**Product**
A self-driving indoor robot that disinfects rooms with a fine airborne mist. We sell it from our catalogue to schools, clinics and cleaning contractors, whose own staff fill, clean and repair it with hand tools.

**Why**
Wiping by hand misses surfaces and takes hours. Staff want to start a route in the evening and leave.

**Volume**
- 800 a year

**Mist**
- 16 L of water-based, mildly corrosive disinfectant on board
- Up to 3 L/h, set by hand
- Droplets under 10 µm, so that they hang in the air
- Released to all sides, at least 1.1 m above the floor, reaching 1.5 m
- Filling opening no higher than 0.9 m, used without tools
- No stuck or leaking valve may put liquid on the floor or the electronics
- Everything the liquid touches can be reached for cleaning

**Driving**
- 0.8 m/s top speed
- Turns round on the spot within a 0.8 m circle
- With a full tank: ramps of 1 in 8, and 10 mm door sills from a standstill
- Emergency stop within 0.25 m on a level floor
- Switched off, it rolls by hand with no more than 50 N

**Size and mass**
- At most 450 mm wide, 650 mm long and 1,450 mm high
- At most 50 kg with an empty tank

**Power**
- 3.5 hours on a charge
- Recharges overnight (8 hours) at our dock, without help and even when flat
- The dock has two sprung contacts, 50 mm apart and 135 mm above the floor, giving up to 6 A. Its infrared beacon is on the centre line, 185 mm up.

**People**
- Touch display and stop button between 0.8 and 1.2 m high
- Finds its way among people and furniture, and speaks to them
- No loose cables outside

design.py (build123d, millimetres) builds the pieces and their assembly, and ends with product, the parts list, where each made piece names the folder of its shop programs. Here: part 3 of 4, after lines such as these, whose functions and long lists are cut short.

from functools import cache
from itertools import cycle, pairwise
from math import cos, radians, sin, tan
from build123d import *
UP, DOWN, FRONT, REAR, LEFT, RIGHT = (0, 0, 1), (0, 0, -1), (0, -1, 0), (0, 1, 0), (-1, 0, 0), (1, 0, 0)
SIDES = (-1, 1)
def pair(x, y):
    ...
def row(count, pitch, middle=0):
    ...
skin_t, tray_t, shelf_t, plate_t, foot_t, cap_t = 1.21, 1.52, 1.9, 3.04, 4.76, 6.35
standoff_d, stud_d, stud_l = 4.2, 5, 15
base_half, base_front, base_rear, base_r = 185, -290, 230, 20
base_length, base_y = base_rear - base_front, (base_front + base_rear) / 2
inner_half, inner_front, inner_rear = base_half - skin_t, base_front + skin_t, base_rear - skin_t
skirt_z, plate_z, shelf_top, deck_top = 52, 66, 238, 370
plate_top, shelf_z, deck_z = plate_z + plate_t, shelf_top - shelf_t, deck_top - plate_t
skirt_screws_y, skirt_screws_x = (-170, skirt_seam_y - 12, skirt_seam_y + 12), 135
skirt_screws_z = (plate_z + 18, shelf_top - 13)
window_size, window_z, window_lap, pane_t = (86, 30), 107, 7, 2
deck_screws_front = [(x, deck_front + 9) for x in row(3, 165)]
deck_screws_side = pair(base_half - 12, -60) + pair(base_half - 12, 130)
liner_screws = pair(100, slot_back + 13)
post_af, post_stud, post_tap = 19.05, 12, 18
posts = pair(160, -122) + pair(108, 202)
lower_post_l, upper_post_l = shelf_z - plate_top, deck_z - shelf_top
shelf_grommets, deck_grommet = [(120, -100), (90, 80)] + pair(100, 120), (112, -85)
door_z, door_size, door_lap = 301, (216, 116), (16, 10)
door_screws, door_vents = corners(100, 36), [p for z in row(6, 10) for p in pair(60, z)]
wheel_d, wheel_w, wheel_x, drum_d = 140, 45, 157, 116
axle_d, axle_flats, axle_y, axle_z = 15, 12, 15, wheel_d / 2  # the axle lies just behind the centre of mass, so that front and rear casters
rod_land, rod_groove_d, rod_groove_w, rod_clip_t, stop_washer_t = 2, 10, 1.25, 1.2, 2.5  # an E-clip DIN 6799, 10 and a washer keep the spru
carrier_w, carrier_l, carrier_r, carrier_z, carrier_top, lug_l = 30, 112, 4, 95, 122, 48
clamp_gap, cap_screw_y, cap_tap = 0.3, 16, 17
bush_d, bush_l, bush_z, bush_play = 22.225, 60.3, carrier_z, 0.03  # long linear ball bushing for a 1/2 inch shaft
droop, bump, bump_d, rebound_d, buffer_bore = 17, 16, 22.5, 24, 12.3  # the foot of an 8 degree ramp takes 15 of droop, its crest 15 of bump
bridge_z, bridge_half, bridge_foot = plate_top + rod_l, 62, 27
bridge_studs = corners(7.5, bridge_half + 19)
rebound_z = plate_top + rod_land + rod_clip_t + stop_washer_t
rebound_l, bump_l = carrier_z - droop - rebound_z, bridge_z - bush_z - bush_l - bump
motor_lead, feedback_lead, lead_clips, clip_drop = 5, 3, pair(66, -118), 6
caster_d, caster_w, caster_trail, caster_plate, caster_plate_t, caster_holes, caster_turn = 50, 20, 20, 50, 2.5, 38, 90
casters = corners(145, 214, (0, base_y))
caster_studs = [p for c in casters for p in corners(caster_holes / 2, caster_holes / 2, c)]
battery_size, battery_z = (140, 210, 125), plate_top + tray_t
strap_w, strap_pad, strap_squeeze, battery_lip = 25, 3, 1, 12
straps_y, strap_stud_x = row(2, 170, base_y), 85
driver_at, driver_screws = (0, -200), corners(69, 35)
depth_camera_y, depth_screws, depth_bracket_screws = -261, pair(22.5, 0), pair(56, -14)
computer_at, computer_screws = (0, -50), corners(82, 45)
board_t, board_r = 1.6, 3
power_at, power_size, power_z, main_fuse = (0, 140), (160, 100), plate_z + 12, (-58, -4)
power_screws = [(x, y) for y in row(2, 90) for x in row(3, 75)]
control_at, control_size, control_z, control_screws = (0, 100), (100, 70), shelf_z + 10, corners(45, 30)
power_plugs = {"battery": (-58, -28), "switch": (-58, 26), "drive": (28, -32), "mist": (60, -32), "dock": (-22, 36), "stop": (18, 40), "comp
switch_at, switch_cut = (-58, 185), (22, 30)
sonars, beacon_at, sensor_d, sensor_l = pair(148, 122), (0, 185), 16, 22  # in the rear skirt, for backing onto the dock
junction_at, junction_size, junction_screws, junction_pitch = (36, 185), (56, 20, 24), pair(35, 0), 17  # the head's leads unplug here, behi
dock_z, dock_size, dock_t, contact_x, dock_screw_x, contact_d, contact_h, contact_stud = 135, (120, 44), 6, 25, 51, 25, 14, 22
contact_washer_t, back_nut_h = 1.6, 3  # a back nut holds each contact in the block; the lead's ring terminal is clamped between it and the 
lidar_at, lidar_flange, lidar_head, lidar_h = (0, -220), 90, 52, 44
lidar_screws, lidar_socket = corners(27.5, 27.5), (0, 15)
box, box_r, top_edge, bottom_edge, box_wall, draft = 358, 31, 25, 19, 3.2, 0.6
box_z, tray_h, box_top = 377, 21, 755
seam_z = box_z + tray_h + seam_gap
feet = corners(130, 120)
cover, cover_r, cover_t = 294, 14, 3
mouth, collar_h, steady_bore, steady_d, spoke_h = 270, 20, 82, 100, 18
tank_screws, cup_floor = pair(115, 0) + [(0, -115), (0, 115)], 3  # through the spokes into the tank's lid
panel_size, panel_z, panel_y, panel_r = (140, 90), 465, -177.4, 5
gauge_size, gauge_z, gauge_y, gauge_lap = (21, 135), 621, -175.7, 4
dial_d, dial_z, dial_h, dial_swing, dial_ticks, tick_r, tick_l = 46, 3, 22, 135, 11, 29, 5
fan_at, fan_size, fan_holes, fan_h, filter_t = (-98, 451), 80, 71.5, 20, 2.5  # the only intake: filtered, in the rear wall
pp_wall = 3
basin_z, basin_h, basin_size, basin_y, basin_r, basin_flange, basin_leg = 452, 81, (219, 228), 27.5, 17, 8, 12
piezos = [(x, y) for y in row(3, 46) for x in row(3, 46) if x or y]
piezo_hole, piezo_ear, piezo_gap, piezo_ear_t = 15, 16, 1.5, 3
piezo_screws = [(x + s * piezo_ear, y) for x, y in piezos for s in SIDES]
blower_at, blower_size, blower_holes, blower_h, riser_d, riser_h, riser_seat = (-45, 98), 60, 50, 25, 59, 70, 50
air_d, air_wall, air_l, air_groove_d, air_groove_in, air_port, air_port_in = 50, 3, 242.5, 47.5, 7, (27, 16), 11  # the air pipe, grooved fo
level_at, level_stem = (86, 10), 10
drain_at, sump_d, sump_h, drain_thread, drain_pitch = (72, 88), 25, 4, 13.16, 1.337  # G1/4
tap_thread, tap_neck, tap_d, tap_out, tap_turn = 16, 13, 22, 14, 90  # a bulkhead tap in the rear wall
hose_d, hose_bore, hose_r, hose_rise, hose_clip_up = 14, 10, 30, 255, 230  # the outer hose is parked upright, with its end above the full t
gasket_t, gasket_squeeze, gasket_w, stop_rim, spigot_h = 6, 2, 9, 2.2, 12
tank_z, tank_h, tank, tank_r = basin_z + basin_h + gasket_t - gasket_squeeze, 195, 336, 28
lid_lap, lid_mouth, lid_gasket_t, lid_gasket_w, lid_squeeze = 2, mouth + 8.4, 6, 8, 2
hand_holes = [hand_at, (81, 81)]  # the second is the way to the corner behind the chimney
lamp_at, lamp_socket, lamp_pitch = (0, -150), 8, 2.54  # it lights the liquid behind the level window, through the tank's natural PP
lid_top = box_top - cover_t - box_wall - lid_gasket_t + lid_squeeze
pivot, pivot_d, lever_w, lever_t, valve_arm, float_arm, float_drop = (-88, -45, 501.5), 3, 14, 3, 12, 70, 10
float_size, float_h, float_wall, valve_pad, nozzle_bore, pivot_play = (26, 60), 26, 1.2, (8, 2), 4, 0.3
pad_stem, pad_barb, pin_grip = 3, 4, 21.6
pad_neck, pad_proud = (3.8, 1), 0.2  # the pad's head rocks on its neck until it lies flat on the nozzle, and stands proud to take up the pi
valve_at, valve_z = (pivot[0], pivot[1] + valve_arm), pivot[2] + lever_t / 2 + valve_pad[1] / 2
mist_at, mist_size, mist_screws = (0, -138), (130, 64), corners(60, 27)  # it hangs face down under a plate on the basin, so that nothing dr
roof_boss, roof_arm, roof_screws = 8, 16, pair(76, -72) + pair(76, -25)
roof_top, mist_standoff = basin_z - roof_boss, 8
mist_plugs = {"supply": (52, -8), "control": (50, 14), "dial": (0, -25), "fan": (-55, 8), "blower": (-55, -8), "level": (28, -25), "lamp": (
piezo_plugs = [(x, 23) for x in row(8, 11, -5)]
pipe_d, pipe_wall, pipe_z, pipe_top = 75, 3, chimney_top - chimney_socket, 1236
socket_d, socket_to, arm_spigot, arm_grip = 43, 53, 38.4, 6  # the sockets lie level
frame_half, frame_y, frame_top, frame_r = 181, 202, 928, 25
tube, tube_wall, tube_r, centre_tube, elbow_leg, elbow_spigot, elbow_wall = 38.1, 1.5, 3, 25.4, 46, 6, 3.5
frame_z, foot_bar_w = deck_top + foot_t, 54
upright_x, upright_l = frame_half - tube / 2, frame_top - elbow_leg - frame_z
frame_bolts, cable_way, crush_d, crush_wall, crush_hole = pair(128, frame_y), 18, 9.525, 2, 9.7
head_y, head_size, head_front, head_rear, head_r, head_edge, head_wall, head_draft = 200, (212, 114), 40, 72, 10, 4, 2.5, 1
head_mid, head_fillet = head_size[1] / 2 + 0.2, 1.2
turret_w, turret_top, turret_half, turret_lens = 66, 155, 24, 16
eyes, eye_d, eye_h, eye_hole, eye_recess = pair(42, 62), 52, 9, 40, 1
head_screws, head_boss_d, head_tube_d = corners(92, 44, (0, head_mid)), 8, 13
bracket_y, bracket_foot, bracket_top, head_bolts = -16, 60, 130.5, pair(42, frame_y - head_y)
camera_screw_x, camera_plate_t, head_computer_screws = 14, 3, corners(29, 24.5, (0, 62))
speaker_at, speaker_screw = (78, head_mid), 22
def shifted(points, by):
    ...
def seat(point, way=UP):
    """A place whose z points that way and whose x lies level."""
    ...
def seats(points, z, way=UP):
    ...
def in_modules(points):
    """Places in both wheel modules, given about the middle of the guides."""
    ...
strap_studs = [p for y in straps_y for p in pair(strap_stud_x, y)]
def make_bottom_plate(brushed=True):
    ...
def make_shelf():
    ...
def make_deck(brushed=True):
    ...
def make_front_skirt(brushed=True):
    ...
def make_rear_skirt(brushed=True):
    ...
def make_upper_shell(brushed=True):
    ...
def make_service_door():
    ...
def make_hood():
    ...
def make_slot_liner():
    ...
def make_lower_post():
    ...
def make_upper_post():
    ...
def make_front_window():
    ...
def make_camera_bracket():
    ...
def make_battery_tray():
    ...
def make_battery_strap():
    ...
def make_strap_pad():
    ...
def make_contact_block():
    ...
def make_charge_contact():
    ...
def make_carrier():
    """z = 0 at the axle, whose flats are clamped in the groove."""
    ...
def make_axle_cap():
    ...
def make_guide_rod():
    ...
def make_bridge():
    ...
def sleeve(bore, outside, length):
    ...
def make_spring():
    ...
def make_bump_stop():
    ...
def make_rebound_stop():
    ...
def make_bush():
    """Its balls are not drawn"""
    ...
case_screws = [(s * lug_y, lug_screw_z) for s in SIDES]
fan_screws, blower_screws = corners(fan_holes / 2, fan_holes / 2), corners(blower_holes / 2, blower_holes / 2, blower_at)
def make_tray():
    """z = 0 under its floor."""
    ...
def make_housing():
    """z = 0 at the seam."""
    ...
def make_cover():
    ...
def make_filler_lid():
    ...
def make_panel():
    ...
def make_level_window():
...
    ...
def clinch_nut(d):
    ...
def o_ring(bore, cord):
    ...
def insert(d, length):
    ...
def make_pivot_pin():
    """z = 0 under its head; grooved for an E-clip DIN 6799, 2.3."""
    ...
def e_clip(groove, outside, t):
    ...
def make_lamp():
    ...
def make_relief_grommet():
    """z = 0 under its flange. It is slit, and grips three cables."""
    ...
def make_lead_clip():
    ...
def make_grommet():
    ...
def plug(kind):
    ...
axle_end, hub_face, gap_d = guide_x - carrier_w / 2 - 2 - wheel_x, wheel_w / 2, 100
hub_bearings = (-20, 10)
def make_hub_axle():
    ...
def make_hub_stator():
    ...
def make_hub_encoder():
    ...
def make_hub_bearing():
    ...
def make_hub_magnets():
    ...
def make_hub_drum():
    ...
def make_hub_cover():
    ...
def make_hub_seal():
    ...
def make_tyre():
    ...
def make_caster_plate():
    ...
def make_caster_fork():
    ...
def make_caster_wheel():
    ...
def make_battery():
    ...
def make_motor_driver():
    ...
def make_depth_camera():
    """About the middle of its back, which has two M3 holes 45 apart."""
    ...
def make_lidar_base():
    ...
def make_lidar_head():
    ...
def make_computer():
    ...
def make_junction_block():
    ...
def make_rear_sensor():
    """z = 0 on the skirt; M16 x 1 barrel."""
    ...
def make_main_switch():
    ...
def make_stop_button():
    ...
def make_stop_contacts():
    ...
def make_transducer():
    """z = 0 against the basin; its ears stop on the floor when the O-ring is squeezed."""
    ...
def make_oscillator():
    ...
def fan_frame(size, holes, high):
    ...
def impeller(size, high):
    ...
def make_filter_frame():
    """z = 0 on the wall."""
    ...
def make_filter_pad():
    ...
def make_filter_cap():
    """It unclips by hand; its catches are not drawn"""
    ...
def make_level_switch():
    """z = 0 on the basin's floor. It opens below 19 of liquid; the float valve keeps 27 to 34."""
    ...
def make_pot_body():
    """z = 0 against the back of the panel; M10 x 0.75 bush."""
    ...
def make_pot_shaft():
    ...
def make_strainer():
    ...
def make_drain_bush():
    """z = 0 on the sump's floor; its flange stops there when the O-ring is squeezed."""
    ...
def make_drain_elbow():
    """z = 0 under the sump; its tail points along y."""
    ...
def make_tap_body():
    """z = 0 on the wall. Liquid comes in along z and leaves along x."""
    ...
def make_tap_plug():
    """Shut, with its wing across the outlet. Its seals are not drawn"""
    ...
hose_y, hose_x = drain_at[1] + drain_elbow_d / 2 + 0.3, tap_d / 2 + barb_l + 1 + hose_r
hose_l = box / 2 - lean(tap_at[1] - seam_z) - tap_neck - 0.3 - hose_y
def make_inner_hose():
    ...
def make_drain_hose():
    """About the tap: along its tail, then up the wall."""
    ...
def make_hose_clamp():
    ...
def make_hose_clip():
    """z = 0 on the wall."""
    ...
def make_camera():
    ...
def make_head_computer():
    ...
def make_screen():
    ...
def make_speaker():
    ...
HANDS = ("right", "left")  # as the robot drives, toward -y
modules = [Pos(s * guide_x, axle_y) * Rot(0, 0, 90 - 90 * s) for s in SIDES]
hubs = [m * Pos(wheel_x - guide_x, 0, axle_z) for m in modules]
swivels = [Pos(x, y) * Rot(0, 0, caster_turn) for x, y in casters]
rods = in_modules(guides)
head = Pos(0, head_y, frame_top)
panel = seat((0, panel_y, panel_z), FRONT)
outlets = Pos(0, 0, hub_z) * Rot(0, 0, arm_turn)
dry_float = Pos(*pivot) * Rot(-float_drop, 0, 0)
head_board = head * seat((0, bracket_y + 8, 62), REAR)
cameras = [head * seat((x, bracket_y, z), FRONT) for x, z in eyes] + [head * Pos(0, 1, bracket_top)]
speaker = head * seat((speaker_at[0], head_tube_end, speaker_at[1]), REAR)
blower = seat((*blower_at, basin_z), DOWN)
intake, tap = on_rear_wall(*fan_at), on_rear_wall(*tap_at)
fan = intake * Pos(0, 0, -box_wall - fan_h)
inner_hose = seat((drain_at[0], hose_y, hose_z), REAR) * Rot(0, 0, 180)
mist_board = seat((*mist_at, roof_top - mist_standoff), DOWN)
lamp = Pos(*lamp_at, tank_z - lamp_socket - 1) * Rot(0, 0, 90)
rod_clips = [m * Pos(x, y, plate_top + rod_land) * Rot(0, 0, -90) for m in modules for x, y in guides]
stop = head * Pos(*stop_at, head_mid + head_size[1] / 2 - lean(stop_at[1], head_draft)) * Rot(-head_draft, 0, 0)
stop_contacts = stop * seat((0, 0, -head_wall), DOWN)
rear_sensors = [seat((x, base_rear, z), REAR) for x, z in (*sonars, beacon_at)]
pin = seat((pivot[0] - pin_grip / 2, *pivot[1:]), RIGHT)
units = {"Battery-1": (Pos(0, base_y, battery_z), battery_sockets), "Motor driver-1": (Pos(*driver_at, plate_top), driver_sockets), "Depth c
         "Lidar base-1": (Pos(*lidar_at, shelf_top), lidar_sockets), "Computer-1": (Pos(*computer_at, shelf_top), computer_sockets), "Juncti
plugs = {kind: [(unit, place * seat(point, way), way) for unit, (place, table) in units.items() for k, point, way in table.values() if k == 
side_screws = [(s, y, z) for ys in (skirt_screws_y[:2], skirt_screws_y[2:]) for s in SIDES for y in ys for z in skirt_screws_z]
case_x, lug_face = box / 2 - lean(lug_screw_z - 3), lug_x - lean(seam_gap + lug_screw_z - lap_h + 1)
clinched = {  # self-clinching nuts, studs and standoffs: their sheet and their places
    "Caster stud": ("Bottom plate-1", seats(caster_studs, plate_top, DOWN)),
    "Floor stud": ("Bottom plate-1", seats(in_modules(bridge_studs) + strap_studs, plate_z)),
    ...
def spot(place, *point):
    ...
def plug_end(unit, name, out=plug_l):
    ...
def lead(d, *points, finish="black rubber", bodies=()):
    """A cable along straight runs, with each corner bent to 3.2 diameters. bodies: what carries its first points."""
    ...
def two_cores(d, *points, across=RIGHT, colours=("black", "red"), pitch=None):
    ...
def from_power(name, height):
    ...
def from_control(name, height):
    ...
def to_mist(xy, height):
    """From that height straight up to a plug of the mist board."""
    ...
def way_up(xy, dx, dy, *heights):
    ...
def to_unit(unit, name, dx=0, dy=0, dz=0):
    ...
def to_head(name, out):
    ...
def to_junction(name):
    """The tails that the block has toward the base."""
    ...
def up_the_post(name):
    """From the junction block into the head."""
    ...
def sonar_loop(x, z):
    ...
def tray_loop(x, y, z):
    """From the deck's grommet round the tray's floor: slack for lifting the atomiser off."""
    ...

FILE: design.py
def harness():
    front, mist_way, left, right = shelf_grommets
    screen_back, stud_y = head_rear - head_wall - 12, inner_rear - contact_stud
    riser_x, clip_z, sensor_y = wheel_x + axle_end - 3.2 * motor_lead, shelf_z - clip_drop, base_rear - sensor_l
    phase_y, feedback_y = axle_y + feedback_lead / 2, axle_y - motor_lead / 2
    return [
        *two_cores(4.5, *from_power("battery", battery_z + 100), plug_end("Battery-1", "out", 0)),
        # Every lead to the rear skirt has a loop that lets it come 220 back
        *two_cores(4.5, *from_power("switch", 116), *((switch_at[0], y, z) for y, z in ((208, 116), (208, 152), (122, 152), (122, switch_at[1]), (base_rear - 28, switch_at[1]))), colours=("red", "red")),
        *(lead(3, (s * contact_x, stud_y, dock_z), (s * contact_x, stud_y - 14, dock_z), *((power_plugs["dock"][0] + 2.5 * s, y, z) for y, z in ((stud_y - 14, 165), (96, 165), (96, 114))),
               *[(x + 2.5 * s, y, z) for x, y, z in from_power("dock", 114)[::-1]], finish=colour) for s, colour in zip(SIDES, ("red rubber", "black rubber"))),
        lead(7, *from_power("drive", 213), *to_unit("Motor driver-1", "supply", dz=213 - plate_top - 43), finish="red rubber"),
        *(lead(motor_lead, (s * (wheel_x + axle_end), phase_y, axle_z), (s * riser_x, phase_y, axle_z), (s * riser_x, phase_y, 205), *((clip[0], y, clip_z) for y in row(2, -34, clip[1])), *to_unit("Motor driver-1", hand, dz=clip_z - plate_top - 43), bodies=[f"{hand} carrier"] * 2)
          for s, hand, clip in zip(SIDES, HANDS, lead_clips)),
        *(lead(feedback_lead, (s * (wheel_x + axle_end), feedback_y, axle_z), (s * riser_x, feedback_y, axle_z), (s * riser_x, feedback_y, 185), (s * riser_x, -160, 185),
               *to_unit("Motor driver-1", f"{hand} feedback", dz=185 - plate_top - 43), finish="grey rubber", bodies=[f"{hand} carrier"] * 2) for s, hand in zip(SIDES, HANDS)),
        lead(4, *from_control("drive", 300), *way_up(front, 0, -5, 300, 200), *to_unit("Motor driver-1", "bus", dz=88), finish="grey rubber"),
        lead(4, *to_unit("Lidar base-1", "data", dz=-14)[::-1], (60, -161, 212), (90, -135, 214), *way_up(front, -4, 3, 214, shelf_top + 28), *to_unit("Computer-1", "lidar", dx=29), finish="grey rubber"),
        lead(4, *to_unit("Depth camera-1", "usb", dz=60)[::-1], (100, -230, 205), (138, -150, 205), *way_up(front, 4, 3, 205, shelf_top + 37), *to_unit("Computer-1", "camera", dx=37), finish="grey rubber"),
        lead(4, *from_power("computer", 160), *way_up(right, 4, -4, 160, shelf_top + 30), *to_unit("Computer-1", "supply", dy=25)),
        lead(4, *from_power("control", 190), *way_up(right, -4, -4, 190, 285), *from_control("power", 285)[::-1], finish="grey rubber"),
        lead(3, *to_unit("Battery-1", "gauge", dy=25)[::-1], *way_up(right, 0, 0, battery_z + 100, 296), *from_control("battery", 296)[::-1], finish="grey rubber"),
        lead(3, *sonar_loop(*sonars[0]), *way_up(left, -2, -4, sonars[0][1], 280), *from_control("right sonar", 280)[::-1], finish="grey rubber"),
        lead(3, *sonar_loop(*sonars[1]), (125, 180, sonars[1][1]), (125, 180, 212), (-70, 180, 212), *way_up(left, -2, 4, 212, 286), *from_control("left sonar", 286)[::-1], finish="grey rubber"),
        lead(3, (beacon_at[0], sensor_y, beacon_at[1]), *((beacon_at[0], y, z) for y, z in ((170, beacon_at[1]), (170, 125), (140, 125), (140, 202))), (-75, 140, 202), *way_up(left, 4, -1, 202, 274), *from_control("beacon", 274)[::-1], finish="grey rubber"),
        lead(4, *from_power("stop", 202), *way_up(right, 4, 4, 202, 278), *to_junction("stop"), finish="yellow rubber"),
        lead(4, *from_power("head", 178), *way_up(right, -4, 4, 178, 270), *to_junction("supply")),
        lead(4, *to_unit("Computer-1", "head", dy=25)[::-1], (-55, 47, 310), (*to_junction("data")[0][:2], 310), *to_junction("data"), finish="blue rubber"),
        lead(4, *up_the_post("stop"), *(spot(head, *p) for p in ((76, 30, 17), (76, 57, 17), (24, 57, 17), (24, 52, 45))), spot(stop_contacts, 0, 0, 66), spot(stop_contacts, 0, 0, 46), finish="yellow rubber"),  # with a loop for opening the head
        lead(4, *up_the_post("supply"), *to_head("supply", 32)),
        lead(4, *up_the_post("data"), *to_head("data", 32), finish="blue rubber"),
        lead(4, *from_control("computer", shelf_top + 30), plug_end("Computer-1", "control"), finish="grey rubber"),
        lead(6, *from_power("mist", 150), *way_up(mist_way, 0, 0, 150, 320), *way_up(deck_grommet, -3, 0, 320, 428), (68, -85, 428), (68, -85, 384), *tray_loop(68, 50, 384)[1:], *to_mist(mist_plugs["supply"], 384), finish="red rubber"),
        lead(4, *from_control("mist", 340), *way_up(deck_grommet, 4, 2, 340, 412), (116, -110, 412), (88, -110, 392), *tray_loop(56, 36, 392), (-20, -140, 392), *to_mist(mist_plugs["control"], 392), finish="grey rubber"),
        *(lead(2.5, (x, y - 14, basin_z - 36), (x, y - 14, z), (p[0], -85, z), *to_mist(p, z), finish="yellow rubber") for (x, y), p, z in zip(sorted(piezos), piezo_plugs, cycle((407, 404, 401)))),
        lead(2.5, spot(fan, -25, 30, 0), spot(fan, -25, 30, -30), (-123, -100, 421), (-90, -146, 416), *to_mist(mist_plugs["fan"], 416)),
        lead(2.5, *way_up(blower_at, -25, 0, basin_z - blower_h, 416), (-75, -100, 416), *to_mist(mist_plugs["blower"], 416)),
        lead(2.5, (*level_at, basin_z - 10), (*level_at, 416), (74, -30, 416), (74, -70, 416), (45, -76, 416), *to_mist(mist_plugs["level"], 416)),
        lead(3, spot(panel, 0, -15, -5), spot(panel, 0, -15, -25), spot(panel, -110, -15, -25), (-110, -92, 450), (-110, -92, 424), (-20, -92, 421), *to_mist(mist_plugs["dial"], 418), finish="grey rubber"),
        *two_cores(1.5, spot(lamp, 0, 0, -4), (*lamp_at, 490), (-95, -130, 490), (-95, -113, 423), *to_mist(mist_plugs["lamp"], 423), across=REAR, pitch=lamp_pitch),
        lead(3, *(spot(head, x, y, head_mid) for x, y in ((0, screen_back), (0, 46), (-90, 46), (-90, 25))), *to_head("screen", 27), finish="grey rubber"),  # with a loop for opening the head
        *(lead(2.5, spot(c, 0, 0, -5), spot(c, 0, 0, -32), *to_head(f"{hand} eye", 18), finish="grey rubber") for c, hand in zip(cameras, HANDS)),
        lead(2.5, spot(cameras[2], 0, 0, -5), spot(head, 0, 1, 100), spot(head, 0, 20, 100), *to_head("top camera", 22), finish="grey rubber"),
        *two_cores(1.5, spot(speaker, -10, -13, 4), spot(speaker, -25, -13, 4), spot(speaker, -25, -13, 26), *to_head("speaker", 14), across=UP),
    ]


def copies(name, last, first=1):
    return [f"{name}-{i}" for i in range(first, last + 1)]


def put(names, way=None, travel=30):
    names = [names] if isinstance(names, str) else names
    return {"put": names, "from": way, "travel": travel} if way else {"put": names}


def clinch(name, behind=False):
    """Nuts go in from the side that they stand on; studs and standoffs from behind the sheet."""
    ways = {}
    for i, place in enumerate(clinched[name][1], 1):
        ways.setdefault(tuple(round(-v if behind else v) for v in Plane(place).z_dir), []).append(f"{name}-{i}")
    return [put(names, way, 18) for way, names in ways.items()]


def group(name, way, travel, *steps):
    return [{"group": name, "steps": list(steps)}, put("@" + name, way, travel)]


def spinning(seconds):
    return {"lidar": 360 * seconds, "blower": 720 * seconds, "fan": 540 * seconds}


def made(name, material, finish, **more):
    return {name: {"folder": name.lower().replace(" ", "_"), "material": material, "finish": finish, **more}}


def bought(name, finish, material, grams, **more):
    return {"bought": name, "finish": finish, "material": material, "grams": grams, **more}


def thread(male, d, pitch, start, end):
    return {"male": male, "d": d, "pitch": pitch, "from": start, "to": end}


if __name__ == "__main__":
    carrier, axle_cap, guide_rod, bridge, spring, bush = make_carrier(), make_axle_cap(), make_guide_rod(), make_bridge(), make_spring(), make_bush()
    bump_stop, rebound_stop, lower_post, upper_post, grommet = make_bump_stop(), make_rebound_stop(), make_lower_post(), make_upper_post(), make_grommet()
    hub_axle, hub_stator, hub_encoder, hub_bearing, hub_magnets = make_hub_axle(), make_hub_stator(), make_hub_encoder(), make_hub_bearing(), make_hub_magnets()
    hub_drum, hub_cover, hub_seal, tyre = make_hub_drum(), make_hub_cover(), make_hub_seal(), make_tyre()
    plate, fork, caster_wheel, strap, pad_foam, contact = make_caster_plate(), make_caster_fork(), make_caster_wheel(), make_battery_strap(), make_strap_pad(), make_charge_contact()
    transducer, oscillator, sensor, hose_clamp, arm = make_transducer(), make_oscillator(), make_rear_sensor(), make_hose_clamp(), make_outlet_arm()
    upright, elbow, camera, eye, sieve = make_upright(), make_elbow(), make_camera(), make_eye(), make_filler_sieve()
    standoffs = {length: sleeve(3, standoff_d, length) for length in (8, 10, 12)}
    washer, stud, relief, lead_clip = sleeve(5.3, 10, 1), make_stud(), make_relief_grommet(), make_lead_clip()
    stop_washer, small_washer, ear_z = sleeve(13, 24, stop_washer_t), sleeve(4.3, 9, 0.8), basin_z + basin_h - pp_wall
    cap_z, dock_y = axle_z - axle_flats / 2 - cap_t, inner_rear - dock_t

    assembly = Compound(children=[
        Pos(0, 0, plate_z) * make_bottom_plate(),  # Bottom plate-1
        *[p * stud for p in clinched["Caster stud"][1]],  # Caster stud
        *[p * stud for p in clinched["Floor stud"][1]],  # Floor stud
        *[p * clinch_nut(4) for p in clinched["Floor nut"][1]],  # Floor nut
        *[p * plate for p in seats(casters, 0)],  # Caster plate
        *[p * fork for p in swivels],  # Caster fork
        *[p * Pos(0, caster_trail, caster_d / 2) * caster_wheel for p in swivels],  # Caster wheel
        *[p * lock_nut(5) for p in seats(caster_studs, plate_z - caster_plate_t, DOWN)],  # Caster nut
        *[p * lower_post for p in seats(posts, plate_top)],  # Lower post
        *[p * upper_post for p in seats(posts, shelf_top)],  # Upper post
        *[p * screw("ISO7380", 6, 16) for p in seats(posts, plate_z, DOWN) + seats(posts[:2], deck_top)],  # Post screw
        *[m * Pos(0, 0, axle_z) * carrier for m in modules],  # Carrier
        *[p * bush for p in seats(rods, bush_z)],  # Bush
        *[m * Pos(0, 0, cap_z) * axle_cap for m in modules],  # Axle cap
        *[p * screw("ISO4762", 6, 20) for p in seats(in_modules([(0, s * cap_screw_y) for s in SIDES]), cap_z, DOWN)],  # Cap screw
        *[p * guide_rod for p in seats(rods, plate_top)],  # Guide rod
        *[p * e_clip(rod_groove_d, 20, rod_clip_t) for p in rod_clips],  # Rod clip
        *[p * stop_washer for p in seats(rods, rebound_z - stop_washer_t)],  # Stop washer
        *[p * rebound_stop for p in seats(rods, rebound_z)],  # Rebound stop
        *[p * bump_stop for p in seats(rods, bridge_z - bump_l)],  # Bump stop
        *[p * spring for p in seats(rods, carrier_top)],  # Spring
        *[m * Pos(0, 0, plate_top) * bridge for m in modules],  # Bridge
        *[p * screw("ISO4762", 6, 16) for p in seats(rods, bridge_z + plate_t) + seats(rods, plate_z, DOWN)],  # Rod screw
        *[p * lock_nut(5) for p in seats(in_modules(bridge_studs), plate_top + plate_t)],  # Bridge nut
        *[h * hub_axle for h in hubs],  # Hub axle
        *[h * hub_stator for h in hubs],  # Hub stator
        *[h * hub_encoder for h in hubs],  # Hub encoder
        *[h * Pos(x, 0, 0) * hub_bearing for h in hubs for x in hub_bearings],  # Hub bearing
        *[h * hub_magnets for h in hubs],  # Hub magnets
        *[h * hub_drum for h in hubs],  # Hub drum
        *[h * hub_cover for h in hubs],  # Hub cover
        *[h * hub_seal for h in hubs],  # Hub seal
        *[h * tyre for h in hubs],  # Tyre
        Pos(0, base_y, plate_top) * make_battery_tray(),  # Battery tray-1
        units["Battery-1"][0] * make_battery(),  # Battery-1
        *[Pos(0, y, battery_z + battery_size[2] - strap_squeeze) * pad_foam for y in straps_y],  # Strap pad
        *[Pos(0, y, battery_z) * strap for y in straps_y],  # Battery strap
        *[p * lock_nut(5) for p in seats(strap_studs, battery_z + tray_t)],  # Strap nut
        units["Motor driver-1"][0] * make_motor_driver(),  # Motor driver-1
        Pos(0, depth_camera_y, plate_top) * make_camera_bracket(),  # Camera bracket-1
        units["Depth camera-1"][0] * make_depth_camera(),  # Depth camera-1
        *[seat((x, depth_camera_y + tray_t, window_z), REAR) * screw("ISO7045", 3, 6) for x, _ in depth_screws],  # Depth camera screw
        *[p * screw("ISO7380", 4, 8) for p in seats(shifted(driver_screws, driver_at), plate_top + 2.5) + seats(shifted(depth_bracket_screws, (0, depth_camera_y)), plate_top + tray_t)],  # Floor screw
        *[p * standoffs[12] for p in clinched["Power standoff"][1]],  # Power standoff
        Pos(*power_at, power_z) * make_power_board(),  # Power board-1
        *[p * screw("ISO7045", 3, 6) for p in seats(shifted(power_screws, power_at), power_z + board_t) + seats(shifted(control_screws, control_at), control_z + board_t)],  # Board screw
        Pos(0, 0, shelf_z) * make_shelf(),  # Shelf-1
        *[p * clinch_nut(4) for p in clinched["Shelf nut"][1]],  # Shelf nut
        *[p * clinch_nut(3) for p in clinched["Lidar nut"][1]],  # Lidar nut
        *[p * lead_clip for p in seats(lead_clips, shelf_z)],  # Lead clip
        *[p * grommet for p in seats(shelf_grommets, shelf_top) + seats([deck_grommet], deck_top)],  # Grommet
        *[p * standoffs[10] for p in clinched["Control standoff"][1]],  # Control standoff
        Pos(*control_at, control_z) * make_control_board(),  # Control board-1
        units["Computer-1"][0] * make_computer(),  # Computer-1
        units["Junction block-1"][0] * make_junction_block(),  # Junction block-1
        *[p * screw("ISO7380", 4, 8) for p in seats(shifted(computer_screws, computer_at) + shifted(junction_screws, junction_at), shelf_top + 2) + seats(liner_screws, shelf_top + skin_t)],  # Shelf screw
        units["Lidar base-1"][0] * make_lidar_base(),  # Lidar base-1
        units["Lidar base-1"][0] * make_lidar_head(),  # Lidar head-1
        *[p * screw("ISO7380", 3, 8) for p in seats(shifted(lidar_screws, lidar_at), shelf_top + 4)],  # Lidar screw
        *[p * plug("power") for _, p, _ in plugs["power"]],  # Power plug
        *[p * plug("signal") for _, p, _ in plugs["signal"]],  # Signal plug
        *[p * plug("phase") for _, p, _ in plugs["phase"]],  # Phase plug
        *[p * plug("feedback") for _, p, _ in plugs["feedback"]],  # Feedback plug
        *[p * plug("supply") for _, p, _ in plugs["supply"]],  # Supply plug
        *[p * plug("stop") for _, p, _ in plugs["stop"]],  # Stop plug
        Pos(0, 0, skirt_z) * make_front_skirt(),  # Front skirt-1
        seat((0, inner_front, window_z), REAR) * make_front_window(),  # Front window-1
        Pos(0, 0, skirt_z) * make_rear_skirt(),  # Rear skirt-1
        *[seat((s * base_half, y, z), (s, 0, 0)) * screw("ISO7380", 4, 8) for s, y, z in side_screws],  # Skirt screw
        *[seat((x, base_rear, z), REAR) * screw("ISO7380", 4, 8) for z in skirt_screws_z for x, _ in pair(skirt_screws_x, 0)],  # Skirt screw
        seat((0, dock_y, dock_z), REAR) * make_contact_block(),  # Contact block-1
        *[seat((x, base_rear, z), REAR) * screw("ISO7380", 4, 16) for x, z in pair(dock_screw_x, dock_z)],  # Block screw
        *[seat((x, dock_y, z), FRONT) * small_washer for x, z in pair(dock_screw_x, dock_z)],  # Block washer
        *[seat((x, dock_y - 0.8, z), FRONT) * lock_nut(4) for x, z in pair(dock_screw_x, dock_z)],  # Block nut
        *[seat((x, inner_rear, z), REAR) * contact for x, z in pair(contact_x, dock_z)],  # Charge contact
        *[seat((x, dock_y, z), FRONT) * sleeve(6.4, 18, contact_washer_t) for x, z in pair(contact_x, dock_z)],  # Contact washer
        *[seat((x, dock_y - contact_washer_t, z), FRONT) * nut(6, 10, back_nut_h) for x, z in pair(contact_x, dock_z)],  # Back nut
        *[seat((x, dock_y - contact_washer_t - back_nut_h, z), FRONT) * lock_nut(6) for x, z in pair(contact_x, dock_z)],  # Contact nut
        seat((switch_at[0], base_rear, switch_at[1]), REAR) * make_main_switch(),  # Main switch-1
        *[p * sensor for p in rear_sensors[:2]],  # Sonar
        rear_sensors[2] * sensor,  # Dock receiver-1
        *[p * seat((0, 0, -skin_t), DOWN) * nut(sensor_d, 24, 8) for p in rear_sensors],  # Sensor nut
        Pos(0, 0, shelf_top) * make_upper_shell(),  # Upper shell-1
        Pos(0, 0, shelf_top) * make_hood(),  # Hood-1
        Pos(0, 0, shelf_top) * make_slot_liner(),  # Slot liner-1
        *[p * clinch_nut(4) for p in clinched["Shell nut"][1]],  # Shell nut
        *[p * clinch_nut(4) for p in clinched["Hood nut"][1]],  # Hood nut
        seat((0, base_rear + shelf_t, door_z), FRONT) * make_service_door(),  # Service door-1
        *[seat((x, base_rear + shelf_t, door_z + z), REAR) * screw("ISO7380", 4, 8) for x, z in door_screws],  # Door screw
        Pos(0, 0, deck_z) * make_deck(),  # Deck-1
        *[p * clinch_nut(6) for p in clinched["Deck nut"][1]],  # Deck nut
        *[p * stud for p in clinched["Deck stud"][1]],  # Deck stud
        *[p * relief for p in (seat((0, frame_y, deck_z), DOWN), seat((0, frame_y, frame_top + shelf_t)))],  # Relief grommet
        *[p * screw("ISO7380", 4, 8) for p in seats(deck_screws_front + deck_screws_side, deck_top)],  # Deck screw
        Pos(0, frame_y, deck_top) * make_foot_bar(),  # Foot bar-1
        *[p * upright for p in seats(pair(upright_x, frame_y), frame_z)],  # Upright
        Pos(0, frame_y, frame_z) * make_centre_post(),  # Centre post-1
        Pos(0, frame_y, frame_top - tube / 2) * Rot(0, -90, 0) * make_crossbar(),  # Crossbar-1
        *[head * p * make_crush_sleeve() for p in seats(head_bolts, -tube)],  # Crush sleeve
        *[Pos(s * frame_half, frame_y, frame_top) * Rot(0, 0, 90 - 90 * s) * elbow for s in SIDES],  # Elbow
        *[p * screw("ISO7380", 6, 20) for p in seats(posts[2:], frame_z)],  # Frame bolt
        *[p * screw("ISO7380", 6, 12) for p in seats(frame_bolts, frame_z)],  # Foot bar screw
        Pos(0, 0, box_z) * make_tray(),  # Tray-1
        *[p * washer for p in seats(feet, deck_top + 3)],  # Foot washer
        *[p * lock_nut(5) for p in seats(feet, deck_top + 4)],  # Foot nut
        *[seat((s * lug_face, y, seam_z + z), (s, 0, 0)) * insert(3, 4) for s in SIDES for y, z in case_screws],  # Insert
        fan * fan_frame(fan_size, fan_holes, fan_h),  # Fan frame-1
        fan * impeller(fan_size, fan_h),  # Fan impeller-1
        intake * make_filter_frame(),  # Filter frame-1
        intake * make_filter_pad(),  # Filter pad-1
        intake * make_filter_cap(),  # Filter cap-1
        *[intake * p * screw("TAPPING", 4.8, 13) for p in seats(fan_screws, filter_t)],  # Fan screw
        blower * fan_frame(blower_size, blower_holes, blower_h),  # Blower frame-1
        blower * impeller(blower_size, blower_h),  # Blower impeller-1
        *[p * screw("TAPPING", 3.5, 32) for p in seats(blower_screws, basin_z - blower_h, DOWN)],  # Blower screw
        Pos(0, 0, roof_top - tray_t) * make_board_roof(),  # Board roof-1
        *[p * screw("TAPPING", 3.5, 9.5) for p in seats(roof_screws, roof_top - tray_t, DOWN)],  # Roof screw
        *[p * standoffs[mist_standoff] for p in clinched["Mist standoff"][1]],  # Mist standoff
        mist_board * make_mist_board(),  # Mist board-1
        *[mist_board * p * screw("ISO7045", 3, 6) for p in seats(mist_screws, board_t)],  # Mist board screw
        Pos(0, 0, basin_z) * make_basin(),  # Basin-1
        *[p * insert(4, 6) for p in seats(clamp_screws, basin_z + basin_h, DOWN)],  # Tank insert
        *[p * small_washer for p in seats(clamp_screws, ear_z, DOWN)],  # Basin washer
        *[p * screw("ISO4762", 4, 10) for p in seats(clamp_screws, ear_z - 0.8, DOWN)],  # Basin screw
        *[p * o_ring(17, 2) for p in seats(piezos, basin_z - piezo_gap / 2)],  # Piezo seal
        *[p * transducer for p in seats(piezos, basin_z)],  # Transducer
        *[p * oscillator for p in seats(piezos, basin_z)],  # Oscillator
        *[p * screw("TAPPING", 2.9, 13) for p in seats(piezo_screws, basin_z - piezo_gap - piezo_ear_t, DOWN)],  # Piezo screw
        Pos(*level_at, basin_z + pp_wall) * make_level_switch(),  # Level switch-1
        Pos(*level_at, basin_z + pp_wall + 0.75) * o_ring(10, 2),  # Switch seal-1
        seat((*level_at, basin_z), DOWN) * nut(10, 16, 5),  # Switch nut-1
        Pos(*drain_at, basin_z + pp_wall - sump_h) * make_drain_bush(),  # Drain bush-1
        Pos(*drain_at, basin_z + pp_wall - sump_h + 0.75) * o_ring(13, 2),  # Drain seal-1
        Pos(*drain_at, basin_z - sump_h) * make_drain_elbow(),  # Drain elbow-1
        inner_hose * make_inner_hose(),  # Inner hose-1
        tap * make_tap_body(),  # Tap body-1
        tap * make_tap_plug(),  # Tap plug-1
        tap * seat((0, 0, -box_wall), DOWN) * nut(tap_thread, 24, 8),  # Tap nut-1
        tap * make_drain_hose(),  # Drain hose-1
        *[inner_hose * Pos(0, 0, z) * hose_clamp for z in (0.5, hose_l - 7.5)],  # Hose clamp
        tap * seat((tap_d / 2 + 0.8, 0, tap_out), RIGHT) * Rot(0, 0, 90) * hose_clamp,  # Hose clamp-3
        tap * Pos(hose_x, -hose_clip_up, 0) * make_hose_clip(),  # Hose clip-1
        Pos(0, basin_y, basin_z + basin_h - gasket_squeeze / 2) * make_basin_gasket(),  # Basin gasket-1
        Pos(0, 0, tank_z) * make_tank(),  # Tank-1
        Pos(0, 0, tank_z + tank_h) * make_tank_lid(),  # Tank lid-1
        *[p * sieve for p in seats(hand_holes, sieve_z)],  # Filler sieve
        lamp * make_lamp(),  # Gauge lamp-1
        Pos(*blower_at, air_z) * make_air_pipe(),  # Air pipe-1
        Pos(*blower_at, air_z + air_groove_in) * o_ring(47, 2),  # Air seal-1
        Pos(0, 0, lid_top - lid_squeeze) * make_lid_gasket(),  # Lid gasket-1
        Pos(*valve_at, tank_z + pp_wall) * make_strainer(),  # Strainer-1
        dry_float * make_float_lever(),  # Float lever-1
        dry_float * Pos(0, float_arm, -lever_t / 2) * make_float_cup(),  # Float cup-1
        dry_float * Pos(0, valve_arm, valve_z - valve_pad[1] + pad_neck[1] - pivot[2]) * make_valve_pad(),  # Valve pad-1
        pin * make_pivot_pin(),  # Pivot pin-1
        pin * Pos(0, 0, pin_grip) * e_clip(2.3, 6, 0.6),  # Pin clip-1
        Pos(0, 0, seam_z) * make_housing(),  # Housing-1
        *[p * screw("TAPPING", 3.5, 13) for p in seats(tank_screws, box_top - cover_t - spoke_h + cup_floor)],  # Tank screw
        *[seat((s * case_x, y, seam_z + z), (s, 0, 0)) * screw("ISO7380", 3, 8) for s in SIDES for y, z in case_screws],  # Case screw
        panel * make_panel(),  # Panel-1
        panel * make_pot_body(),  # Pot body-1
        panel * make_pot_shaft(),  # Pot shaft-1
        panel * Pos(0, 0, pane_t) * Rot(0, 0, 30) * nut(10, 16, 5),  # Pot nut-1
        panel * make_dial(),  # Dial-1
        seat((0, gauge_y, gauge_z), FRONT) * make_level_window(),  # Level window-1

        Pos(0, 0, box_top - cover_t) * make_cover(),  # Cover-1
        Pos(0, 0, box_top - cover_t) * make_filler_lid(),  # Filler lid-1
        Pos(0, 0, box_top) * make_pipe_foot(),  # Pipe foot-1
        Pos(0, 0, pipe_z) * make_mist_pipe(),  # Mist pipe-1
        *[Pos(0, 0, pipe_z + g) * o_ring(72, 2) for g in grooves],  # Pipe seal
        outlets * make_outlet_hub(),  # Outlet hub-1
        *[outlets * p * Pos(0, 0, socket_to) * arm_mouth.inverse() * arm for p in sockets_out],  # Outlet arm
        head * make_head_bracket(),  # Head bracket-1
        *[p * clinch_nut(3) for p in clinched["Bracket nut"][1]],  # Bracket nut
        *[head * p * screw("ISO7380", 5, 50) for p in seats(head_bolts, -tube, DOWN)],  # Head bolt
        *[head * p * lock_nut(5) for p in seats(head_bolts, shelf_t)],  # Head nut
        *[p * camera for p in cameras],  # Camera
        *[p * Pos(s * camera_screw_x, 0, camera_plate_t) * screw("ISO7045", 3, 8) for p in cameras for s in SIDES],  # Camera screw
        *[p * standoffs[8] for p in clinched["Head standoff"][1]],  # Head standoff
        head_board * make_head_computer(),  # Head computer-1
        speaker * make_speaker(),  # Speaker-1
        *[head * seat((x, bracket_y + 8 + board_t, z), REAR) * screw("ISO7045", 3, 6) for x, z in head_computer_screws],  # Head board screw
        *[speaker * Pos(0, s * speaker_screw, 2) * screw("ISO7045", 3, 6) for s in SIDES],  # Head board screw
        head * make_head_front(),  # Head front-1
        *[head * seat((x, eye_recess - head_front, z), FRONT) * eye for x, z in eyes],  # Eye
        head * make_head_rear(),  # Head rear-1
        head * seat((0, head_rear - head_wall, head_mid), FRONT) * make_screen(),  # Screen-1
        *[head * seat((x, head_tube_end + head_wall, z), REAR) * screw("TAPPING", 3.5, 16) for x, z in head_screws],  # Head screw
        head * Pos(0, 0, turret_top) * make_turret_window(),  # Turret window-1
        stop * make_stop_button(),  # Stop button-1
        stop_contacts * make_stop_contacts(),  # Stop contacts-1
    ])

    WHITE, WHITE_PLASTIC, STEEL, SHEET = "#eef0ee paint", "#f1eeee plastic", "mild steel S235", "steel DC01"
    HUB, CASTER, LIDAR, PIEZO = "brushless hub motor 5.5 inch 24 V 100 W with Hall sensors and 4096 count encoder", "plate swivel caster 50 mm, polyurethane, 40 kg", "lidar 360 degrees 25 m with brushless motor, 5 V 2 W", "ultrasonic atomiser unit 1.7 MHz 24 V 17 W, glass-faced disc, coated board, with thermal cut-out"
    TAP, FILTER = "quarter-turn angle tap, PP with FKM seals, bulkhead M16 x 1.5, hose tails 10", "fan filter 80 with clip-on cap and fine polyester pad"
    FAN, BLOWER, POT = "fan 80 x 20 with sealed brushless motor, 24 V 2 W", "fan 60 x 25 with sealed brushless motor, 24 V 3 W", "potentiometer 10k linear, 270 degrees, 6 mm D-shaft"
    hub_fixed = [[f"Hub axle-{i}", f"Hub stator-{i}", f"Hub encoder-{i}", *copies("Hub bearing", 2 * i, 2 * i - 1)] for i in (1, 2)]
    hub_turning = [[f"{name}-{i}" for name in ("Hub drum", "Hub magnets", "Hub cover", "Hub seal", "Tyre")] for i in (1, 2)]
    plugged = [(f"{kind.capitalize()} plug-{i}", unit, way) for kind in plugs for i, (unit, _, way) in enumerate(plugs[kind], 1)]

    def plug_in(*names):
        return [put(name, way, 8) for name, unit, way in plugged if unit in names]

    def wheel_module(i):
        def two(name):
            return copies(name, 2 * i, 2 * i - 1)
        return group(f"{HANDS[i - 1]} wheel module", UP, 200, put(f"Bridge-{i}"), put(two("Guide rod"), DOWN, 120), put(two("Rod screw"), UP), put(two("Bump stop"), DOWN, 120), put(two("Spring"), DOWN, 120),
                     *group(f"{HANDS[i - 1]} carrier", DOWN, 120, put(f"Carrier-{i}"), put(two("Bush"), UP, 40)),  # pressed down in a fixture until the clips are on
                     put(two("Rebound stop"), DOWN, 15), put(two("Stop washer"), DOWN, 15), put(two("Rod clip"), (SIDES[2 - i], 0, 0)),
                     put(hub_fixed[i - 1] + hub_turning[i - 1], DOWN, 30), put(f"Axle cap-{i}", DOWN), put(two("Cap screw"), DOWN))

    def along(place, *way):
        return tuple(Plane(place * seat((0, 0, 0), way)).z_dir)

    product = {
        "name": "Disinfection spray robot",
        "yearly": 800,
        "pieces": {
            **made("Bottom plate", STEEL, "dark grey paint"), **made("Shelf", SHEET, WHITE), **made("Deck", STEEL, WHITE),
            **made("Front skirt", SHEET, WHITE), **made("Rear skirt", SHEET, WHITE), **made("Upper shell", SHEET, WHITE), **made("Hood", SHEET, WHITE), **made("Slot liner", SHEET, WHITE), **made("Service door", SHEET, WHITE),
            **made("Lower post", "aluminium 6061-T6", "aluminium", threads=[thread(False, 6, 1, (0, 0, lower_post_l), (0, 0, lower_post_l - post_tap))]),
            **made("Upper post", "aluminium 6061-T6", "aluminium", threads=[thread(True, 6, 1, (0, 0, -2), (0, 0, -post_stud))]),
            **made("Front window", "acrylic", "#141418 plastic"), **made("Camera bracket", SHEET, "zinc steel"),
            **made("Battery tray", SHEET, "zinc steel"), **made("Battery strap", SHEET, "zinc steel"), **made("Strap pad", "foam", "black foam"),
            **made("Contact block", "acetal (POM)", "black plastic"), **made("Charge contact", "brass C360", "nickel"),
            **made("Carrier", "aluminium 6061-T6", "aluminium"), **made("Axle cap", "structural steel S355", "zinc steel"), **made("Guide rod", "hardened shaft steel", "chrome"), **made("Bridge", STEEL, "zinc steel"),
            **made("Spring", "spring steel", "blackened steel"), **made("Bump stop", "rubber NR", "black rubber"), **made("Rebound stop", "rubber NR", "black rubber"),
            **made("Tray", "ABS", WHITE_PLASTIC), **made("Housing", "ABS", WHITE_PLASTIC), **made("Cover", "acrylic", "#101012 plastic"), **made("Filler lid", "acrylic", "#101012 plastic"),
            **made("Panel", "acrylic", "#101012 plastic"), **made("Level window", "acrylic", "#28242a plastic"), **made("Dial", "ABS", WHITE_PLASTIC),
            **made("Basin", "PP", "#9aa4ac plastic"), **made("Basin gasket", "foam", "black foam"), **made("Tank", "PP", "#d5e0e6 plastic"), **made("Tank lid", "PP", "#d5e0e6 plastic"), **made("Lid gasket", "foam", "black foam"), **made("Air pipe", "PP", "#9aa4ac plastic"),
            **made("Filler sieve", "PP", "#3c78c0 plastic"), **made("Board roof", SHEET, "zinc steel"),
            **made("Float lever", "PP", "#3c78c0 plastic"), **made("Float cup", "PP", "#3c78c0 plastic"), **made("Valve pad", "rubber FKM", "black rubber"),
            **made("Pipe foot", "PP", WHITE_PLASTIC), **made("Mist pipe", "PP", WHITE_PLASTIC), **made("Outlet hub", "PP", WHITE_PLASTIC), **made("Outlet arm", "PP", WHITE_PLASTIC),
            **made("Foot bar", STEEL, WHITE), **made("Upright", STEEL, WHITE), **made("Centre post", STEEL, WHITE), **made("Crossbar", STEEL, WHITE), **made("Crush sleeve", STEEL, WHITE), **made("Elbow", "cast steel", WHITE),
            **made("Head bracket", SHEET, "zinc steel"), **made("Head front", "ABS", "#e4ecf0 plastic"), **made("Head rear", "ABS", "#e4ecf0 plastic"), **made("Eye", "acrylic", "#101018 plastic"), **made("Turret window", "acrylic", "clear"),
            **made("Power board", "FR4", "green"), **made("Control board", "FR4", "green"), **made("Mist board", "FR4", "green"),
            "Hub axle": bought(HUB, "steel", "steel", 100), "Hub stator": bought(HUB, "copper", "steel", 780), "Hub encoder": bought(HUB, "green plastic", "FR4", 10), "Hub bearing": bought(HUB, "steel", "steel", 30),
            "Hub magnets": bought(HUB, "nickel", "steel", 190), "Hub drum": bought(HUB, "dark grey paint", "aluminium", 330), "Hub cover": bought(HUB, "dark grey paint", "aluminium", 105),
            "Hub seal": bought(HUB, "black rubber", "rubber NBR", 3), "Tyre": bought(HUB, "black rubber", "polyurethane", 245),
            "Caster plate": bought(CASTER, "zinc steel", "steel", 75), "Caster fork": bought(CASTER, "blackened steel", "steel", 60), "Caster wheel": bought(CASTER, "black plastic", "polyurethane", 40),
            "Bush": bought("long sealed linear ball bushing LMB8LUU, nickel-plated, 1/2 x 7/8 x 2 3/8 inch", "steel", "steel", 80),
            "Battery": bought("LiFePO4 battery pack 25.6 V 25 Ah, 40 A, with protection board, thermistor and CAN charge gauge", "#2858a8 plastic", "lithium cells", 5400),
            "Motor driver": bought("dual hub motor servo driver 24 V, 2 x 15 A, Hall and encoder inputs, CAN, ramped quick stop, shorting the windings when unpowered", "black paint", "aluminium", 430),
            "Depth camera": bought("depth camera 90 x 25, USB 5 V 2 W", "dark grey paint", "aluminium", 72, threads=[thread(False, 3, 0.5, (x, 0, 0), (x, -6, 0)) for x, _ in depth_screws]),
            "Computer": bought("fanless navigation computer 12 V 12 W", "dark grey paint", "aluminium", 900),
            "Lidar base": bought(LIDAR, "black plastic", "PC", 115), "Lidar head": bought(LIDAR, "black plastic", "PC", 70),
            "Main switch": bought("rocker switch 24 V DC 30 A, cut-out 22 x 30", "black plastic", "PA6", 18),
            "Stop button": bought("emergency stop mushroom button 22 mm, latching, IP65", "red plastic", "PA6", 25, threads=[thread(True, 22, 1.5, (0, 0, 0), (0, 0, -16))]),
            "Stop contacts": bought("contact block with ring nut, 2 NC, 24 V 3 A", "dark grey plastic", "PA6", 30, threads=[thread(False, 22, 1.5, (0, 0, 0), (0, 0, 17))]),
            "Power plug": bought("keyed power plug, 2 poles, 30 A", "yellow plastic", "PA6", 4), "Phase plug": bought("keyed motor plug, 3 poles, 30 A", "yellow plastic", "PA6", 5),
            "Feedback plug": bought("keyed Hall and encoder plug, 8 poles, 3 A", "white plastic", "PA6", 2), "Signal plug": bought("keyed signal plug, 4 poles, 3 A", "white plastic", "PA6", 1),
            "Supply plug": bought("keyed supply plug, 2 poles, 5 A", "black plastic", "PA6", 1), "Stop plug": bought("keyed safety plug, 4 poles, 3 A", "yellow plastic", "PA6", 1),
            "Junction block": bought("connector block with three keyed sockets and tails, 5 A", "black plastic", "PA6", 30),
            **{name: bought(unit, "black plastic", "ABS", 10, threads=[thread(True, sensor_d, 1, (0, 0, 0), (0, 0, -sensor_l))])
               for name, unit in (("Sonar", "sealed ultrasonic range sensor M16, 3 cm to 2 m, 3.3 V 8 mA"), ("Dock receiver", "two-channel infrared dock beacon sensor M16, 3.3 V 2 mA"))},
            "Contact washer": bought("large brass washer ISO 7093 for M6", "brass", "brass", 3), "Grommet": bought("raised rubber grommet 22 x 18", "black rubber", "rubber EPDM", 4),
            "Relief grommet": bought("slit strain relief grommet 16 with long sleeve, three holes of 4", "black rubber", "rubber EPDM", 9), "Lead clip": bought("self-adhesive cable clip 5", "black plastic", "PA6", 1.2),
            "Transducer": bought(PIEZO, "#e8e4d8 plastic", "PP", 9), "Oscillator": bought(PIEZO, "#2c7a48 plastic", "aluminium", 22),
            "Fan frame": bought(FAN, "black plastic", "PBT", 52), "Fan impeller": bought(FAN, "black plastic", "PBT", 22),
            "Filter frame": bought(FILTER, "black plastic", "ABS", 11), "Filter pad": bought(FILTER, "grey felt", "felt", 1), "Filter cap": bought(FILTER, "black plastic", "ABS", 5),
            "Blower frame": bought(BLOWER, "black plastic", "PBT", 42), "Blower impeller": bought(BLOWER, "black plastic", "PBT", 15),
            "Level switch": bought("short reed float switch M10, 24 V 0.5 A", "white plastic", "PP", 12, threads=[thread(True, 10, 1.5, (0, 0, 0), (0, 0, -13))]),
            "Drain bush": bought("flanged drain bush G1/4", "white plastic", "PP", 2, threads=[thread(True, drain_thread, drain_pitch, (0, 0, 0), (0, 0, -12))]),
            "Drain elbow": bought("elbow G1/4 female with hose tail 10", "white plastic", "PP", 6, threads=[thread(False, drain_thread, drain_pitch, (0, 0, 0), (0, 0, -11))]),
            "Tap body": bought(TAP, "white plastic", "PP", 11, threads=[thread(True, tap_thread, 1.5, (0, 0, 0), (0, 0, -tap_neck))]), "Tap plug": bought(TAP, "blue plastic", "PP", 4),
            "Inner hose": bought("silicone hose 10 x 14, 68 long", "#e8e8e0 rubber", "silicone", 6), "Drain hose": bought("silicone hose 10 x 14, 320 long", "#e8e8e0 rubber", "silicone", 28),
            "Hose clip": bought("self-adhesive pipe clip 14", "white plastic", "PA6", 3), "Gauge lamp": {"bought": "LED 5", "finish": "clear"}, "Strainer": bought("push-on silicone strainer cap 16", "#e8e8e0 rubber", "silicone", 2),
            "Hose clamp": bought("spring band hose clamp 14", "stainless steel", "stainless spring steel 301", 2), "Pivot pin": bought("stainless clevis pin with groove, 3 x 24", "stainless steel", "stainless steel 316", 1.5),
            "Pot body": bought(POT, "zinc steel", "zinc", 14, threads=[thread(True, 10, 0.75, (0, 0, 0), (0, 0, 8.5))]), "Pot shaft": bought(POT, "aluminium", "aluminium", 3),
            "Camera": bought("USB camera module 5 V 1 W", "black plastic", "PC", 14), "Head computer": bought("display computer with wireless module, 12 V 4 W", "green plastic", "FR4", 35),
            "Screen": bought("7 inch IPS touch screen 5 V 2 W", "#0c1420 plastic", "glass", 220), "Speaker": bought("speaker 8 ohm 2 W", "black plastic", "ABS", 10),
            **{name: {"bought": size + " stainless", "finish": "stainless steel"} if size.startswith(("ISO", "DIN", "TAPPING")) else {"bought": size, **({"material": "rubber FKM"} if size.startswith("ORING") else {})} for size, names in {
                "ISO7380 M3x8": ("Lidar screw", "Case screw"), "ISO7380 M4x8": ("Floor screw", "Shelf screw", "Skirt screw", "Deck screw", "Door screw"), "ISO7380 M4x16": ("Block screw",),
                "ISO7380 M5x50": ("Head bolt",), "ISO7380 M6x12": ("Foot bar screw",), "ISO7380 M6x16": ("Post screw",), "ISO7380 M6x20": ("Frame bolt",),
                "ISO4762 M4x10": ("Basin screw",), "ISO4762 M6x16": ("Rod screw",), "ISO4762 M6x20": ("Cap screw",), "ISO7045 M3x6": ("Depth camera screw", "Board screw", "Mist board screw", "Head board screw"), "ISO7045 M3x8": ("Camera screw",),
                "TAPPING 2.9x13": ("Piezo screw",), "TAPPING 3.5x9.5": ("Roof screw",), "TAPPING 3.5x13": ("Tank screw",), "TAPPING 3.5x16": ("Head screw",), "TAPPING 3.5x32": ("Blower screw",), "TAPPING 4.8x13": ("Fan screw",),
                "ISO10511 M4": ("Block nut",), "ISO7040 M5": ("Caster nut", "Bridge nut", "Strap nut", "Foot nut", "Head nut"), "ISO7040 M6": ("Contact nut",),
                "DIN6799 2.3": ("Pin clip",), "DIN6799 10": ("Rod clip",), "ISO4035 M6": ("Back nut",), "ISO4035 M16x1.5": ("Tap nut",), "ISO4035 M10": ("Switch nut",), "ISO4035 M10x0.75": ("Pot nut",), "ISO4035 M16x1": ("Sensor nut",),
                "ISO7089 M4": ("Block washer", "Basin washer"), "ISO7089 M5": ("Foot washer",), "ISO7089 M12": ("Stop washer",),
                "CLINCH M3": ("Lidar nut", "Bracket nut"), "CLINCH M4": ("Floor nut", "Shelf nut", "Shell nut", "Hood nut"), "CLINCH M6": ("Deck nut",),
                "STUD M5x15": ("Caster stud", "Floor stud", "Deck stud"), "STANDOFF M3x8": ("Head standoff", "Mist standoff"), "STANDOFF M3x10": ("Control standoff",), "STANDOFF M3x12": ("Power standoff",),
                "INSERT M3x4": ("Insert",), "INSERT M4x6": ("Tank insert",), "ORING 13x2": ("Drain seal",), "ORING 17x2": ("Piezo seal",), "ORING 10x2": ("Switch seal",), "ORING 47x2": ("Air seal",), "ORING 72x2": ("Pipe seal",)}.items() for name in names},
        },
        "bodies": {
            "frame": ["Bottom plate-1"],
            **{f"{hand} carrier": [f"Carrier-{i}", f"Axle cap-{i}", *copies("Bush", 2 * i, 2 * i - 1), *copies("Cap screw", 2 * i, 2 * i - 1), *hub_fixed[i - 1]] for i, hand in enumerate(HANDS, 1)},
            **{f"{hand} wheel": parts for hand, parts in zip(HANDS, hub_turning)},
            **{f"caster fork {i}": [f"Caster fork-{i}"] for i in range(1, 5)}, **{f"caster wheel {i}": [f"Caster wheel-{i}"] for i in range(1, 5)},
            "lidar head": ["Lidar head-1"], "dial": ["Dial-1", "Pot shaft-1"], "float": ["Float lever-1", "Float cup-1", "Valve pad-1"], "fan": ["Fan impeller-1"], "blower": ["Blower impeller-1"], "tap": ["Tap plug-1"],
        },
        "joins": [
            *([f"Bush-{i}", f"Carrier-{(i + 1) // 2}", "glue"] for i in range(1, 5)),  # retaining compound, as a press would pinch the balls
            *([f"{name}-{i}", f"Guide rod-{i}", "press"] for name in ("Bump stop", "Rebound stop") for i in range(1, 5)),  # stretched on
            *([f"Rod clip-{i}", f"Guide rod-{i}", "snap"] for i in range(1, 5)),
            *([copy, sheet, "press"] for name, (sheet, places) in clinched.items() for copy in copies(name, len(places))),  # the sheet flows into their knurl and undercut, which are not drawn
            *([name, "Tray-1", "press"] for name in copies("Insert", 4)), *([name, "Tank-1", "press"] for name in copies("Tank insert", len(clamps))),  # knurled, and melted in with a hot tip
            *([name, "Shelf-1", "press"] for name in copies("Grommet", 4)), ["Grommet-5", "Deck-1", "press"], ["Relief grommet-1", "Deck-1", "press"], ["Relief grommet-2", "Head bracket-1", "press"],
            *([name, unit, "press"] for name, unit, _ in plugged),  # they latch, and pull out again for service
            ["Main switch-1", "Rear skirt-1", "snap"],
            *([f"Strap pad-{i}", f"Battery strap-{i}", "glue"] for i in (1, 2)), *([name, "Shelf-1", "glue"] for name in copies("Lead clip", 2)), ["Lid gasket-1", "Housing-1", "glue"], ["Hose clip-1", "Housing-1", "glue"],  # self-adhesive
            ["Front window-1", "Front skirt-1", "glue"], ["Panel-1", "Housing-1", "glue"], ["Level window-1", "Housing-1", "glue"], ["Screen-1", "Head rear-1", "glue"],  # acrylic tape
            ["Eye-1", "Head front-1", "glue"], ["Eye-2", "Head front-1", "glue"],
            ["Turret window-1", "Head front-1", "glue"], ["Turret window-1", "Head rear-1", "glue"],  # on a bead of silicone, which runs on along the shells' lap over the top and sides
            ["Hood-1", "Upper shell-1", "weld"], ["Slot liner-1", "Upper shell-1", "weld"], ["Slot liner-1", "Hood-1", "weld"],  # TIG, stitched
            *(join for i in (1, 2) for join in ([f"Upright-{i}", "Foot bar-1", "weld"], [f"Elbow-{i}", f"Upright-{i}", "weld"], [f"Elbow-{i}", "Crossbar-1", "weld"])),  # TIG, dressed flush
            ["Centre post-1", "Foot bar-1", "weld"], ["Centre post-1", "Crossbar-1", "weld"], ["Crush sleeve-1", "Crossbar-1", "weld"], ["Crush sleeve-2", "Crossbar-1", "weld"],
            ["Inner hose-1", "Drain elbow-1", "press"], ["Inner hose-1", "Tap body-1", "press"], ["Drain hose-1", "Tap body-1", "press"],  # over barbs
            ["Hose clamp-1", "Inner hose-1", "clamp"], ["Hose clamp-2", "Inner hose-1", "clamp"], ["Hose clamp-3", "Drain hose-1", "clamp"], ["Hose clip-1", "Drain hose-1", "clamp"],
            ["Gauge lamp-1", "Tank-1", "press"], ["Filler sieve-1", "Tank lid-1", "rests"], ["Filler sieve-2", "Tank lid-1", "rests"], ["Pipe foot-1", "Mist pipe-1", "snap"],
            ["Strainer-1", "Tank-1", "press"], ["Basin gasket-1", "Tank-1", "press"],  # stretched on
            ["Tank lid-1", "Tank-1", "weld"],  # a hot-gas fillet under the flange, which takes nothing off the height
            ["Air seal-1", "Basin-1", "press"],  # a push fit: the air pipe stands on the riser's stop, and a hand pulls it out
            ["Air seal-1", "Air pipe-1", "press"],  # stretched on
            ["Float cup-1", "Float lever-1", "weld"], *([name, "Outlet hub-1", "weld"] for name in copies("Outlet arm", 4)),  # butt welds on a hot plate, which is hollow for lip, spigot and key
            ["Valve pad-1", "Float lever-1", "snap"], ["Pivot pin-1", "Tank-1", "press"], ["Pin clip-1", "Pivot pin-1", "snap"], ["Dial-1", "Pot shaft-1", "press"], ["Cover-1", "Housing-1", "rests"], ["Filler lid-1", "Housing-1", "rests"],
            *([f"Pipe seal-{i}", name, "press"] for i, both in enumerate((("Mist pipe-1", "Tank-1"), ("Mist pipe-1", "Outlet hub-1")), 1) for name in both),  # push fits that a hand pulls apart
        ],
        "joints": [
            *({"name": f"{hand} suspension", "type": "slide", "on": "frame", "moves": f"{hand} carrier", "at": spot(m, 0, 0, carrier_top), "axis": UP, "range": [-droop, bump]} for hand, m in zip(HANDS, modules)),
            *({"name": f"{hand} wheel", "type": "hinge", "on": f"{hand} carrier", "moves": f"{hand} wheel", "at": spot(h, 0, 0, 0), "axis": RIGHT} for hand, h in zip(HANDS, hubs)),
            *({"name": f"caster swivel {i}", "type": "hinge", "on": "frame", "moves": f"caster fork {i}", "at": spot(p, 0, 0, 57), "axis": UP} for i, p in enumerate(swivels, 1)),
            *({"name": f"caster wheel {i}", "type": "hinge", "on": f"caster fork {i}", "moves": f"caster wheel {i}", "at": spot(p, 0, caster_trail, caster_d / 2), "axis": (cos(radians(caster_turn)), sin(radians(caster_turn)), 0)} for i, p in enumerate(swivels, 1)),
            {"name": "lidar", "type": "hinge", "on": "frame", "moves": "lidar head", "at": (*lidar_at, shelf_top + 10), "axis": UP},
            {"name": "dial", "type": "hinge", "on": "frame", "moves": "dial", "at": (0, panel_y, panel_z), "axis": REAR, "range": [-dial_swing, dial_swing], "holds_by": ["Pot shaft-1", "Pot body-1"]},
            {"name": "float", "type": "hinge", "on": "frame", "moves": "float", "at": pivot, "axis": RIGHT, "range": [0, float_drop], "holds_by": "load"},
            {"name": "fan", "type": "hinge", "on": "frame", "moves": "fan", "at": spot(fan, 0, 0, 8), "axis": along(fan, *UP)},
            {"name": "tap", "type": "hinge", "on": "frame", "moves": "tap", "at": spot(tap, 0, 0, tap_out), "axis": along(tap, *UP), "range": [0, tap_turn], "holds_by": ["Tap plug-1", "Tap body-1"]},
            {"name": "blower", "type": "hinge", "on": "frame", "moves": "blower", "at": spot(blower, 0, 0, 8), "axis": UP},
        ],
        "stops": [
            *({"joint": f"{hand} suspension", "at": -droop, "between": [f"Carrier-{i}", f"Rebound stop-{2 * i}"]} for i, hand in enumerate(HANDS, 1)),
            *({"joint": f"{hand} suspension", "at": bump, "between": [f"Bush-{2 * i}", f"Bump stop-{2 * i}"]} for i, hand in enumerate(HANDS, 1)),
            *({"joint": "dial", "at": s * dial_swing, "between": ["Pot shaft-1", "Pot body-1"]} for s in SIDES),
            *({"joint": "tap", "at": turn, "between": ["Tap plug-1", "Tap body-1"]} for turn in (0, tap_turn)),
            {"joint": "float", "at": float_drop, "between": ["Valve pad-1", "Tank-1"]}, {"joint": "float", "at": 0, "between": ["Float lever-1", "Tank-1"]},
        ],
        "springs": [{"copy": f"Spring-{i}", "from": ["frame", (x, y, bridge_z)], "to": [f"{HANDS[x > 0]} carrier", (x, y, carrier_top)]} for i, (x, y) in enumerate(rods, 1)],
        "drives": [
            *({"joint": f"{hand} wheel", "by": [f"Hub stator-{i}", f"Hub magnets-{i}"], "rated": 4, "peak": 10, "speed": 655} for i, hand in enumerate(HANDS, 1)),  # 0.8 m/s
            {"joint": "lidar", "by": ["Lidar base-1", "Lidar head-1"], "rated": 0.01, "peak": 0.02, "speed": 3600},
            {"joint": "fan", "by": ["Fan frame-1", "Fan impeller-1"], "rated": 0.003, "peak": 0.006, "speed": 18000},
            {"joint": "blower", "by": ["Blower frame-1", "Blower impeller-1"], "rated": 0.003, "peak": 0.006, "speed": 27000},
        ],
        "rolls": {"along": FRONT, "wheels": [[f"{hand} wheel", f"Tyre-{i}"] for i, hand in enumerate(HANDS, 1)] + [[f"caster wheel {i}", f"Caster wheel-{i}"] for i in range(1, 5)]},
        "tools": [{"on": "Tank-1", "at": (0, 0, tank_z + 80), "payload_kg": 16}],
        "carries": [{"on": ["Tank-1"], "newtons": 160}],
